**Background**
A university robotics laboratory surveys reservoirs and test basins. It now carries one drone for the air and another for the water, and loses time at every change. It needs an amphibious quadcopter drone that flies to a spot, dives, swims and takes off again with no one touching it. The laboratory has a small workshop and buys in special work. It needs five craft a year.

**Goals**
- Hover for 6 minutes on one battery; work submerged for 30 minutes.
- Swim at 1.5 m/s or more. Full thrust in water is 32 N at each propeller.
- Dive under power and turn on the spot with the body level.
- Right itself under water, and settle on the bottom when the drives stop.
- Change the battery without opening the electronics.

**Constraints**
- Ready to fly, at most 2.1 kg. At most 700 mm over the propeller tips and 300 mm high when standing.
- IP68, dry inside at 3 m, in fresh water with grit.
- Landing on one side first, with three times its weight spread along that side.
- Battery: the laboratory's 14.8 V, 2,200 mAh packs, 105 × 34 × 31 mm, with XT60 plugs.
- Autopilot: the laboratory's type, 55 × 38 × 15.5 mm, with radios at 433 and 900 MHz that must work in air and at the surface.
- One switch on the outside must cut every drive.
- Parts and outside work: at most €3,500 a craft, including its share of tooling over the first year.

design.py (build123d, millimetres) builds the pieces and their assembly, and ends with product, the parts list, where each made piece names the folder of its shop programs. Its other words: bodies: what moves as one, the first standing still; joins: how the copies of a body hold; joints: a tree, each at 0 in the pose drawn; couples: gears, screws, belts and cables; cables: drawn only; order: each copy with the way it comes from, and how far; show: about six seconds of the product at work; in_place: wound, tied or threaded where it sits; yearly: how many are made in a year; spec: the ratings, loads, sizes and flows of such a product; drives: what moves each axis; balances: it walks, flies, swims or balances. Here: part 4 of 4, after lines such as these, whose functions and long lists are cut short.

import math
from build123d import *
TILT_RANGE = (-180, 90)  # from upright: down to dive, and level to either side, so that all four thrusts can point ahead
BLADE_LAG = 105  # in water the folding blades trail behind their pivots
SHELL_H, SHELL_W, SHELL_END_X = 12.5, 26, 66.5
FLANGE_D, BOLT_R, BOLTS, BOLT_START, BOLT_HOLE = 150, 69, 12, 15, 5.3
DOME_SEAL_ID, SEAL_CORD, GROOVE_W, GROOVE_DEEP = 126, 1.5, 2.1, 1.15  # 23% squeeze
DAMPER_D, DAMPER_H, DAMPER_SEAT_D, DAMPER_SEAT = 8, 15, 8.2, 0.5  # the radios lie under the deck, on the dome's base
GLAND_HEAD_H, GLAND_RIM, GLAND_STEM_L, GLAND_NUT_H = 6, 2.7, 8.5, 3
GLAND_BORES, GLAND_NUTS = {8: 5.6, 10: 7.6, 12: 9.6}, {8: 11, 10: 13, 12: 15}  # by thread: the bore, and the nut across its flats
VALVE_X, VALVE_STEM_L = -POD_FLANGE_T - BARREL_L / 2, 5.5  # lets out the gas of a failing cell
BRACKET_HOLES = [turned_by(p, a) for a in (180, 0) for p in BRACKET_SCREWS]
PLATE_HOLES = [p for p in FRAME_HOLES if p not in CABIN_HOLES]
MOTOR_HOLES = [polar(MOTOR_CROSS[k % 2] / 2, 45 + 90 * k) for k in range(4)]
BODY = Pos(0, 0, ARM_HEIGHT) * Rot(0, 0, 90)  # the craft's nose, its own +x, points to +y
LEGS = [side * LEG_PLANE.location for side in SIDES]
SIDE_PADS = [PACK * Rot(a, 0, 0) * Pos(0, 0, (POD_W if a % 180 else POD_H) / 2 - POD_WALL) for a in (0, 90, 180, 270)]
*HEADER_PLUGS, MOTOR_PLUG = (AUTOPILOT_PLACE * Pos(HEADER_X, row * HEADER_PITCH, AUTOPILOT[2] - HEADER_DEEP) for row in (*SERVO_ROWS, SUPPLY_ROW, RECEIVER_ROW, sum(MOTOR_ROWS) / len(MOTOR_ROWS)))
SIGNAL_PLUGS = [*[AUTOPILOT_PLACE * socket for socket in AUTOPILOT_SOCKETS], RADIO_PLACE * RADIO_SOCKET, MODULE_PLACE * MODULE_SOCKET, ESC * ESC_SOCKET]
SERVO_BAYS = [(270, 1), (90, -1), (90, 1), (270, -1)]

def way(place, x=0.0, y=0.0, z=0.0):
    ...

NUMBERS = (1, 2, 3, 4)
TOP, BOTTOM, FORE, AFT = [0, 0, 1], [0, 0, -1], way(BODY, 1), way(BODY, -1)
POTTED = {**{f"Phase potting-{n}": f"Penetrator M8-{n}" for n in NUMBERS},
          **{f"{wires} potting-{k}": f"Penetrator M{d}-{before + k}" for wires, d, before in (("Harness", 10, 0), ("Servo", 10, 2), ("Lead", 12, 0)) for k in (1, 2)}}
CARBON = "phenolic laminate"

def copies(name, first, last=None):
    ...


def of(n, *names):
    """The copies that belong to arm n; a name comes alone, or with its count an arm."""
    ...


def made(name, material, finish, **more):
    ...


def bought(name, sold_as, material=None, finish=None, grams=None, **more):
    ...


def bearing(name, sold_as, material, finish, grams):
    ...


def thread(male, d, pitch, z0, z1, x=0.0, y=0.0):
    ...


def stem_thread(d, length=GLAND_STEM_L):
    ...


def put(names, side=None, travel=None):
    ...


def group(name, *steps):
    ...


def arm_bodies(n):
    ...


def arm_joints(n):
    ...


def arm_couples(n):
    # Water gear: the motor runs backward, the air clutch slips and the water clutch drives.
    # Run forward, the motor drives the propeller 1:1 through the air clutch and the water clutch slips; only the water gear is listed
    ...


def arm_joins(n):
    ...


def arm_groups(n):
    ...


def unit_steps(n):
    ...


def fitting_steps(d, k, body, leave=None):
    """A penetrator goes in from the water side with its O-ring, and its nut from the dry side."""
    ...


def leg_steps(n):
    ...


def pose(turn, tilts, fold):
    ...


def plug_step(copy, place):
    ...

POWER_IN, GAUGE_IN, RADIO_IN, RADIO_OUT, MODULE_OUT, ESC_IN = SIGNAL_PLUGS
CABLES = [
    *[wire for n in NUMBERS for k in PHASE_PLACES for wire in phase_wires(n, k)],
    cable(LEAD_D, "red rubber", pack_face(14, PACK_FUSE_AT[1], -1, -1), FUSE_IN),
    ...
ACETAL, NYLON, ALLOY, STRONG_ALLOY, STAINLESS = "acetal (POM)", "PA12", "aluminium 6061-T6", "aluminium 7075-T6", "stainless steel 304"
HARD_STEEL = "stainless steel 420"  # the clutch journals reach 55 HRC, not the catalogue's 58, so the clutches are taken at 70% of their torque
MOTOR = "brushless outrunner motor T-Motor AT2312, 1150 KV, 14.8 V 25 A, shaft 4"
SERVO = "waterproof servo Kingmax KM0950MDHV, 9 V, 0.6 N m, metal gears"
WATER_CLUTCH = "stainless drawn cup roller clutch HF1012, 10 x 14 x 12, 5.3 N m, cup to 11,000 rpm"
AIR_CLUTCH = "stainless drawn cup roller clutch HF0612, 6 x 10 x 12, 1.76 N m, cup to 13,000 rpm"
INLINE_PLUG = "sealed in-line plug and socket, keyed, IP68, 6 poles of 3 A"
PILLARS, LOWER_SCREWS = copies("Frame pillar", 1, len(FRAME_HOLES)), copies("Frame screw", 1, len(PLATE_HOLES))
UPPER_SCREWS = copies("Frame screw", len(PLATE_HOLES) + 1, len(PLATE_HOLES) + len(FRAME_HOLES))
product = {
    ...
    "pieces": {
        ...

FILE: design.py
        **made("Leg bracket", NYLON, "black plastic"), **made("T-joint", NYLON, "black plastic"),
        **made("Leg tube", CARBON, "#232325 plastic"), **made("Skid tube", CARBON, "#232325 plastic"),
        **bought("Motor stator", MOTOR, "aluminium, copper on silicon steel", "black anodised", 34, threads=[thread(False, 3, 0.5, 0, -4, *p) for p in MOTOR_HOLES]),
        **bought("Motor rotor", MOTOR, "aluminium and steel", "black anodised", 22),
        **bought("Servo case", SERVO, "aluminium", "black anodised", 19), **bought("Servo output", SERVO, STAINLESS, "stainless steel", 1),
        **bought("Blade CCW", "folding propeller blade DJI 9455, anticlockwise", "PA6, carbon-filled", "#26262a plastic", 3.5),
        **bought("Blade CW", "folding propeller blade DJI 9455, clockwise", "PA6, carbon-filled", "#26262a plastic", 3.5),
        **bearing("Arm bearing", "full ceramic ball bearing 6703, 17 x 23 x 4", "zirconia ceramic", "white plastic", 2.7),
        **bearing("Output bearing", "sealed stainless ball bearing S6703-2RS, 17 x 23 x 4", HARD_STEEL, "stainless steel", 3.5),
        **bearing("Seat bearing", "sealed stainless ball bearing S684-2RS, 4 x 9 x 4", HARD_STEEL, "stainless steel", 1),
        **bearing("Lower planet bearing", "sealed stainless ball bearing SMR128-2RS, 8 x 12 x 3.5", HARD_STEEL, "stainless steel", 1),
        **bearing("Upper planet bearing", "sealed stainless ball bearing SMR148-2RS, 8 x 14 x 4", HARD_STEEL, "stainless steel", 1.9),
        **bearing("Drive roller", "sealed stainless ball bearing SMR62-2RS, 2 x 6 x 2.5", HARD_STEEL, "stainless steel", 0.3),
        **bearing("Coupling bearing", "sealed stainless ball bearing S684-2RS, 4 x 9 x 4", HARD_STEEL, "stainless steel", 1),
        **bearing("Hub bearing", "sealed stainless ball bearing SMR74-2RS, 4 x 7 x 2.5", HARD_STEEL, "stainless steel", 0.3),
        **bought("Retaining ring", "spiral retaining ring for a bore of 23, 1.6 x 0.5, groove 24 x 0.6", "stainless spring steel 301", "stainless steel", 0.4, flexible=True),
        **bought("Coupling pin", "slotted spring pin ISO 8752 2 x 18, stainless", "stainless spring steel 301", "stainless steel", 0.3, flexible=True),
        **bearing("Top bearing", "sealed stainless ball bearing SMR84-2RS, 4 x 8 x 3", HARD_STEEL, "stainless steel", 0.5),
        **bought("Water clutch cup", WATER_CLUTCH, HARD_STEEL, "stainless steel", 2.3), **bought("Water clutch rollers", WATER_CLUTCH, HARD_STEEL, "stainless steel", 1.7),
        **bought("Air clutch cup", AIR_CLUTCH, HARD_STEEL, "stainless steel", 1.7), **bought("Air clutch rollers", AIR_CLUTCH, HARD_STEEL, "stainless steel", 1.3),
        **bought("Autopilot", "autopilot Pixhawk 4 Mini, 5 V 1.5 W", "aluminium", "black plastic", 37),
        **bought("Telemetry radio", "telemetry radio Holybro SiK V3, 433 MHz, 5 V 0.5 W, with stub aerial", "ABS", "dark grey plastic", 20),
        **bought("Receiver", "receiver FrSky R9 Mini, 900 MHz, 3.5 to 10 V", "FR4", "#20302a plastic", 1.5),
        **bought("Aerial", "dipole T aerial, 900 MHz, with coaxial lead", "copper", "black rubber", 1.5),
        **bought("Speed controller", "four-in-one speed controller Foxeer 45 A, 14.8 V, two-way", "FR4", "black plastic", 13),
        **bought("Power module", "power module Holybro PM02, 120 A, 5.2 V 3 A out", "FR4", "#3a2a2a plastic", 10),
        **bought("Servo regulator", "step-down regulator, 9 V 6 A", "FR4", "black plastic", 6),
        **bought("Battery", "lithium polymer battery pack Tattu 4S 2200 mAh 45C, 14.8 V, XT60, with balance lead", "lithium polymer", "grey plastic", 225),
        **bought("Battery plug", "XT60 plug and socket, 60 A, 120 A peak", "PA6", "yellow plastic", 7), **bought("Balance plug", "JST-XH plug, 5 poles", "PA6", "white plastic", 0.5),
        **bought("Pack fuse", "time-lag cartridge fuse 60 A, 32 V, breaks 1,000 A, in an in-line holder", "PA6", "black plastic", 3),
        **bought("Header plug", "servo plug, 3 poles, pitch 2.54", "PA6", "black plastic", 0.3), **bought("Motor signal plug", "crimp plug, 3 x 4 poles, pitch 2.54", "PA6", "black plastic", 0.9),
        **bought("Signal plug", "JST-GH plug, 6 poles", "PA6", "white plastic", 0.15), **bought("Regulator plug", "XT30 plug, 15 A", "PA6", "yellow plastic", 0.8),
        **bought("Servo plug", INLINE_PLUG, "PA6", "black plastic", 2), **bought("Harness plug", INLINE_PLUG, "PA6", "black plastic", 2),
        **bought("Side pad", "self-adhesive soft foam strip 12 x 5, 80 long", "foam", "dark grey rubber", 0.15), **bought("End pad", "self-adhesive soft foam pad 26 x 22 x 5", "foam", "dark grey rubber", 0.1),
        **bought("Pull loop", "polyester tape 8 x 0.2", "PET", "white plastic", 0.5, flexible=True), **bought("Heat pad", "thermal gap pad 32 x 14 x 1.8, 6 W/m K", "silicone", "grey rubber", 2),
        **bought("Relief valve", "pressure relief valve M8 x 1, opens at 0.15 bar, with a port for the vacuum test", ALLOY, "black anodised", 1.7, threads=stem_thread(8, VALVE_STEM_L)),
        **bought("Phase connector", "pair of gold bullet connectors 3.5, 60 A, in adhesive heat-shrink sleeve", "brass C360", "#d9c25a plastic", 1),
        **bought("Switch knob", "sealed rotary switch M10 with knob, 24 V 5 A", ALLOY, "#c8281e paint", 12, threads=stem_thread(10)),
        **bought("Depth gauge", "pressure sensor MS5837 in an M10 housing with its own regulator, supply 2.5 to 5.5 V, I2C at 3.3 V", ALLOY, "black anodised", 5, threads=stem_thread(10)),
        **{name: entry for d, body, inner_nut in ((8, 1.9, 0.4), (10, 2.4, 0.5), (12, 2.9, 0.6)) for name, entry in (
            bought(f"Penetrator M{d}", f"potted cable penetrator M{d} x 1, bore {GLAND_BORES[d]}", ALLOY, "black anodised", body, threads=stem_thread(d))
            | bought(f"Penetrator nut M{d}", f"panel nut M{d} x 1, {GLAND_NUTS[d]} across flats", ALLOY, "black anodised", inner_nut, threads=[thread(False, d, 1, 0, GLAND_NUT_H)])
            | bought(f"Penetrator seal M{d}", f"ORING {d}x{SEAL_CORD}", "rubber NBR")).items()},
        **{f"{wires} potting": {"bought": "two-part polyurethane potting compound for underwater cables", "material": "resin", "finish": "black plastic", "grams": grams}
           for wires, grams in (("Phase", 0.3), ("Harness", 0.5), ("Servo", 0.5), ("Lead", 0.8))},
        **bought("Dome seal", "ORING 126x1.5", "silicone", "white rubber"),
        **bought("Lid seal", "O-ring 73 x 1.5, silicone, 50 Shore", "silicone", "white rubber", 0.5), **bought("Cap seal", "O-ring 41 x 2.5, NBR, 50 Shore, greased", "rubber NBR", "black rubber", 0.8),
        **bought("Damper", "rubber damper 8 x 15, tapped M3, with bonding face", "rubber NR", "black rubber", 1.1, threads=[thread(False, 3, 0.5, DAMPER_H, DAMPER_H - 5.5)]),
        # the sleeves flood and drain like the legs, so that the craft's buoyancy lies above its weight and rights it
        **bought("Foam sleeve", "ribbed skid sleeve 10 x 19 x 96, coarse open-cell foam", "foam", "#242426 rubber", 2), **bought("Skid cap", "rubber end cap for 10 mm tube", "rubber", "#d2281e rubber", 0.5),
        **bought("Cable tie", "cable tie 2.5 x 100, nylon, 80 N", "pa66", "white plastic", 0.2, flexible=True),
        **bought("Long dome bolt", "ISO4017 M5x20", STRONG_ALLOY, "black anodised"), **bought("Short dome bolt", "ISO4017 M5x16", STRONG_ALLOY, "black anodised"),
        **bought("Dome nut", "nylon-insert nut DIN 985 M5, aluminium", STRONG_ALLOY, "black anodised", 0.45, threads=[thread(False, 5, 0.8, 0, 5)]),
        **bought("Frame pillar", "round aluminium spacer M3 x 25, threaded, outside 4.5", ALLOY, "black anodised", 0.75, threads=[thread(False, 3, 0.5, 0, 2 * SHELL_H)]),
        **bought("Stem screw", "ISO7380 M3x6", STAINLESS, "stainless steel"), **bought("Bracket screw", "ISO7380 M3x10", STAINLESS, "blackened steel"),
        **bought("Bracket nut", "CLINCH M3", HARD_STEEL, "stainless steel"), **bought("Hanger insert", "INSERT M3x4"), **bought("Rim insert", "INSERT M3x4"),
        **{name: {"bought": size, "material": STAINLESS, "finish": "stainless steel"} for name, size in {
            "Motor screw": "ISO7380 M3x6", "Set screw": "ISO4026 M3x10", "Case screw": "ISO4762 M2x30", "Case nut": "ISO10511 M2",
            "Stud screw": "ISO4762 M2x6", "Pivot screw": "ISO7380 M2.5x6", "Board screw": "TAPPING 2.2x6.5"}.items()},
        **{name: {"bought": size, "material": STRONG_ALLOY, "finish": "black anodised"} for name, size in {
            "Frame screw": "ISO7380 M3x6", "Deck screw": "ISO7380 M3x6", "Hanger screw": "ISO7380 M3x8", "Cabin screw": "ISO7380 M3x10", "Lid screw": "ISO7380 M3x6",
            "Saddle screw": "ISO7380 M3x10", "Cap screw": "ISO4762 M3x12", "Cap nut": "ISO10511 M3", "Clamp screw": "ISO4762 M3x12", "Clamp nut": "ISO10511 M3"}.items()},
    },
    "bodies": {"frame": ["Lower plate-1"], **{name: parts for n in NUMBERS for name, parts in arm_bodies(n).items()}},
    "joints": [joint for n in NUMBERS for joint in arm_joints(n)],
    "couples": [couple for n in NUMBERS for couple in arm_couples(n)],
    "drives": [
        # the servo stalls at 0.6 N m and holds a third of that for long: the craft swims on tilted rotors up to 0.5 m/s, and to go faster it leans over and swims dome first, its rotors upright
        *[{"joint": f"tilt {n}", "by": of(n, "Servo case", "Servo output"), "rated": 0.2, "peak": 0.6, "speed": 600} for n in NUMBERS],
        # in water gear; in air gear the same drive gives 0.17 N m at 8,000 rpm for long (10 N of thrust), and 0.25 N m at 9,700 rpm (15 N) for 5 s
        *[{"joint": f"rotor {n}", "by": of(n, "Motor stator", "Motor rotor"), "rated": 0.6, "peak": 1.5, "speed": 5100} for n in NUMBERS],
    ],
    "joins": [
        *[join for n in NUMBERS for join in arm_joins(n)],
        *[[copy, "Lower cabin-1", "press"] for copy in copies("Hanger insert", 1, 4) + copies("Rim insert", 1, 8)],  # knurled and melted in
        *[[copy, "Lower plate-1", "press"] for copy in copies("Bracket nut", 1, len(BRACKET_HOLES))],
        *[[screw, pillar, "glue"] for screws in (LOWER_SCREWS + copies("Cabin screw", 1, 4), UPPER_SCREWS) for screw, pillar in zip(screws, PILLARS)],  # medium threadlocker
        *[[f"Bracket screw-{k}", f"Bracket nut-{k}", "glue"] for k in range(1, len(BRACKET_HOLES) + 1)],  # medium threadlocker
        *[[f"Hanger screw-{k}", f"Hanger insert-{k}", "glue"] for k in NUMBERS],  # medium threadlocker
        *[[copy, "Dome base-1", "glue"] for copy in copies("Damper", 1, 4)],
        ["Autopilot-1", "Deck-1", "glue"], ["Telemetry radio-1", "Dome base-1", "glue"], ["Receiver-1", "Dome base-1", "glue"], ["Aerial-1", "Dome base-1", "glue"], ["Pack fuse-1", "Battery-1", "glue"],
        ["Power module-1", "Board rack-1", "glue"], ["Servo regulator-1", "Board rack-1", "glue"], ["Board rack-1", "Lower cabin-1", "glue"],  # these eight lie on mounting tape that peels off
        *[[copy, "Autopilot-1", "press"] for copy in (*copies("Header plug", 1, len(HEADER_PLUGS)), "Motor signal plug-1", *copies("Signal plug", 1, 3))],
        *[[plug, f"{unit}-1", "press"] for plug, unit in (("Signal plug-4", "Telemetry radio"), ("Signal plug-5", "Power module"), ("Signal plug-6", "Speed controller"),
                                                            ("Regulator plug-1", "Servo regulator"))],  # the contacts of these plugs grip their pins, and part by hand
        *[[copy, "Battery-1", "glue"] for copy in (*copies("Side pad", 1, 4), "Pull loop-1")], ["End pad-1", "Battery cabin-1", "glue"], ["Heat pad-1", "Speed controller-1", "glue"],  # self-adhesive
        *[[copy, "Battery cabin-1", "glue"] for copy in copies("Cap nut", 1, 2)],
        *[[plug, gland, "glue"] for plug, gland in POTTED.items()],
        *[[f"{a}-{n}", f"{b}-{n}", how] for n in (1, 2) for a, b, how in (("Leg bracket", "Leg tube", "clamp"), ("T-joint", "Leg tube", "clamp"), ("T-joint", "Skid tube", "glue"))],
        *[[f"{name}-{k}", f"Skid tube-{(k + 1) // 2}", "press"] for name in ("Foam sleeve", "Skid cap") for k in NUMBERS],  # stretched on by hand
    ],

    # 14.8 V, 22 A in hover: battery > 60 A time-lag fuse on the pack's end > XT60 > two 4 mm2 leads > switch board > power module > speed controller > three 18 AWG phase wires to each motor.
    # The autopilot holds the pack's current, as the power module reads it, to 60 A (22 A in each motor), and allows 99 A for 5 s a minute; it never asks more than 9,700 rpm. Such a burst warms the leads by 10 K.
    # 5 V gate rail, 5 mA, behind its own 0.5 A fuse: the knob's two wires feed the switch board's regulator, which turns on its two banks of MOSFETs in series, each through its own driver; turning the knob off cuts every drive.
    # Nothing else opens the supply: the autopilot reads the pack's voltage and current, warns at 14 V and lands or surfaces at 13.2 V. The pack is taken out and charged on a balance charger that refuses any cell under 3 V.
    # 5.2 V, 3 A: power module > white harness lead (with current and voltage sense) > autopilot > green lead to the depth gauge, white lead to the telemetry radio, yellow lead to the receiver.
    # 9 V, 6 A, behind a 7 A fuse, for four servos of 1.2 A at stall: switch board > servo regulator > red harness lead (three cores each way) > the autopilot's servo rail, which feeds nothing else.
    # Outputs 1 to 4: autopilot > yellow harness lead > speed controller (DShot out, motor status back).
    # Outputs 5 to 8: autopilot > a black lead to each servo's plug > its three cores (supply, return, pulse). Input: T aerial > receiver > yellow lead > autopilot.
    # Every wire that passes a penetrator has a polyurethane jacket; the battery leads are fine-stranded, and theirs is cross-linked, for 125 C. The harness, servo, gauge and radio leads each hold several cores
    "cables": CABLES,
    "order": [
        *[step for n in NUMBERS for step in arm_groups(n)], leg_steps(1), leg_steps(2),
        # power module and regulator have their leads to the two lower boards soldered on at the bench
        group("rack", put("Board rack-1"), put(["Power module-1", "Servo regulator-1"], BOTTOM, 35)),
        group("speed controller", put("Speed controller-1"), put("Heat pad-1", BOTTOM, 10), plug_step("Signal plug-6", ESC_IN)),  # it is plugged outside the rim, on the yellow lead's loop
        group("lower cabin", put("Lower cabin-1"), put(copies("Hanger insert", 1, 4), TOP, 10), put(copies("Rim insert", 1, 8), BOTTOM, 10),
              *[step for k in NUMBERS for step in fitting_steps(8, k, f"Penetrator M8-{k}", [0, 0, -35])],
              *fitting_steps(10, 1, "Penetrator M10-1", [0, 0, -35]), *fitting_steps(12, 1, "Penetrator M12-1", [0, 0, -40]), *fitting_steps(10, 2, "Switch knob-1", [0, 0, -35]),
              # the white and the red lead are plugged in while the cabin is open to its ceiling
              put("@rack", BOTTOM, 45), put(["Signal plug-5", "Regulator plug-1"], BOTTOM, 40),
              # the two lower boards go on over the ends of their leads, and every joint on them is soldered from the lid's side
              put("@speed controller", BOTTOM, 20), put("Switch board-1", BOTTOM, 15), put(copies("Board screw", 1, 8), BOTTOM, 15),
              put("Lid seal-1", BOTTOM, 10), put("Cabin lid-1", BOTTOM, 10), put(copies("Lid screw", 1, 4), BOTTOM, 15),
              put("Battery cabin-1", BOTTOM, 20), put(copies("Saddle screw", 1, 4), BOTTOM, 50), put(copies("Cap nut", 1, 2), FORE, 10), put("End pad-1", AFT, 125),
              put(copies("Cabin strap", 1, 2), TOP, 10), put(copies("Hanger screw", 1, 4), TOP, 15)),
        group("dome", put("Dome base-1"), *[step for k in (3, 4, 5) for step in fitting_steps(10, k, f"Penetrator M10-{k - 1}")], *fitting_steps(10, 6, "Depth gauge-1"),
              put(["Telemetry radio-1", "Receiver-1", "Aerial-1"], TOP, 10), plug_step("Signal plug-4", RADIO_OUT), put(copies("Damper", 1, 4), TOP, 20), put("Deck-1", TOP, 20),
              put(copies("Deck screw", 1, 4), TOP, 15), put("Autopilot-1", TOP, 15), *[plug_step(f"Signal plug-{k}", place) for k, place in enumerate(SIGNAL_PLUGS[:3], 1)],
              plug_step("Motor signal plug-1", MOTOR_PLUG), *[plug_step(f"Header plug-{k}", place) for k, place in enumerate(HEADER_PLUGS, 1)],
              put("Dome seal-1", TOP, 50), put("Dome-1", TOP, 50), put("Dome ring-1", BOTTOM, 15), put(copies("Short dome bolt", 1, 4), BOTTOM, 20), put(copies("Dome nut", 1, 4), TOP, 55)),
        group("battery", put("Battery-1"), {"put": ["Pull loop-1"], "in_place": "wound"}, put("Pack fuse-1", AFT, 15),
              *[put(f"Side pad-{k}", way(place, z=1), 10) for k, place in enumerate(SIDE_PADS, 1)]),
        # the XT60 is mated by hand outside, on the slack of both leads, and is stowed in the cap with the balance plug as this goes on
        group("battery cap", put("Battery cap-1"), *fitting_steps(8, 5, "Relief valve-1", [30 * v for v in FORE]), *fitting_steps(12, 2, "Penetrator M12-2", [30 * v for v in FORE]),
              put("Cap seal-1", FORE, 15), {"put": ["Battery plug-1"], "path": [[0, 0, 7], [30 * v for v in FORE]]}, put("Balance plug-1", FORE, 20)),
        put("Lower plate-1"), put(copies("Bracket nut", 1, len(BRACKET_HOLES)), TOP, 5), put(PILLARS[:len(PLATE_HOLES)], TOP, 10), put(LOWER_SCREWS, BOTTOM, 10),
        put(copies("Lower shell", 1, 4), TOP, 30), put(PILLARS[len(PLATE_HOLES):], TOP, 30), *[put(f"@tilt drive {n}", TOP, 30) for n in NUMBERS], put(copies("Upper shell", 1, 4), TOP, 20),
        put("Upper plate-1", TOP, 10), put(UPPER_SCREWS, TOP, 10),
        # the dome's halves of the plugs drop through the upper plate's windows, and are joined in the bays
        put("@dome", TOP, 20), put(copies("Long dome bolt", 1, 8), BOTTOM, 30), put(copies("Dome nut", 5, BOLTS), TOP, 55),
        # legs and lower cabin go on last, from below, and each comes off alone by its four screws
        put("@leg 1", way(LEGS[0], z=1), 20), put("@leg 2", way(LEGS[1], z=1), 20), put(copies("Bracket screw", 1, 8), BOTTOM, 15),
        put("@lower cabin", BOTTOM, 30), put(copies("Cabin screw", 1, 4), BOTTOM, 15),
        *[put(f"Servo plug-{n}", way(BODY * Rot(0, 0, SERVO_BAYS[n - 1][0]), 1), 35) for n in (2, 4, 1, 3)], put(copies("Harness plug", 1, 3), FORE, 20),
        *[step for n in NUMBERS for step in unit_steps(n)],
        put("@battery", AFT, 125), put("@battery cap", AFT, 20), put(copies("Cap screw", 1, 2), AFT, 35),
        *[put(f"@propeller {n}", TOP, 20) for n in NUMBERS], put(copies("Propeller nut", 1, 4), TOP, 20),
    ],
    "show": [
        {"move": pose(360, [0] * 4, BLADE_LAG), "seconds": 1},  # the rotors start and throw out their blades
        {"move": pose(720, [-40] * 4, BLADE_LAG), "seconds": 1, "steady": True},  # yaw
        {"move": pose(1260, [TILT_RANGE[0]] * 4, 0), "seconds": 1.5, "steady": True},  # dive: the water sweeps the blades back
        {"move": pose(1620, [-90] * 4, 0), "seconds": 0.8, "steady": True},  # turn on the spot
        {"move": pose(2160, [-90, 90, 90, -90], 0), "seconds": 1.2, "steady": True},  # swim ahead
        {"move": pose(2520, [0] * 4, 0), "seconds": 1, "steady": True},  # rise
    ],
    "balances": True,
    "spec": {"grams": 1630, "volts": 14.8, "watts": 330, "run_hours": 0.1, "ip": 68,  # in hover; dry to 3 m
             "loads": [{"on": "Propeller hub-1", "newtons": 32, "way": TOP}]},  # full thrust in water; all four arms bear it at once on the free craft
}
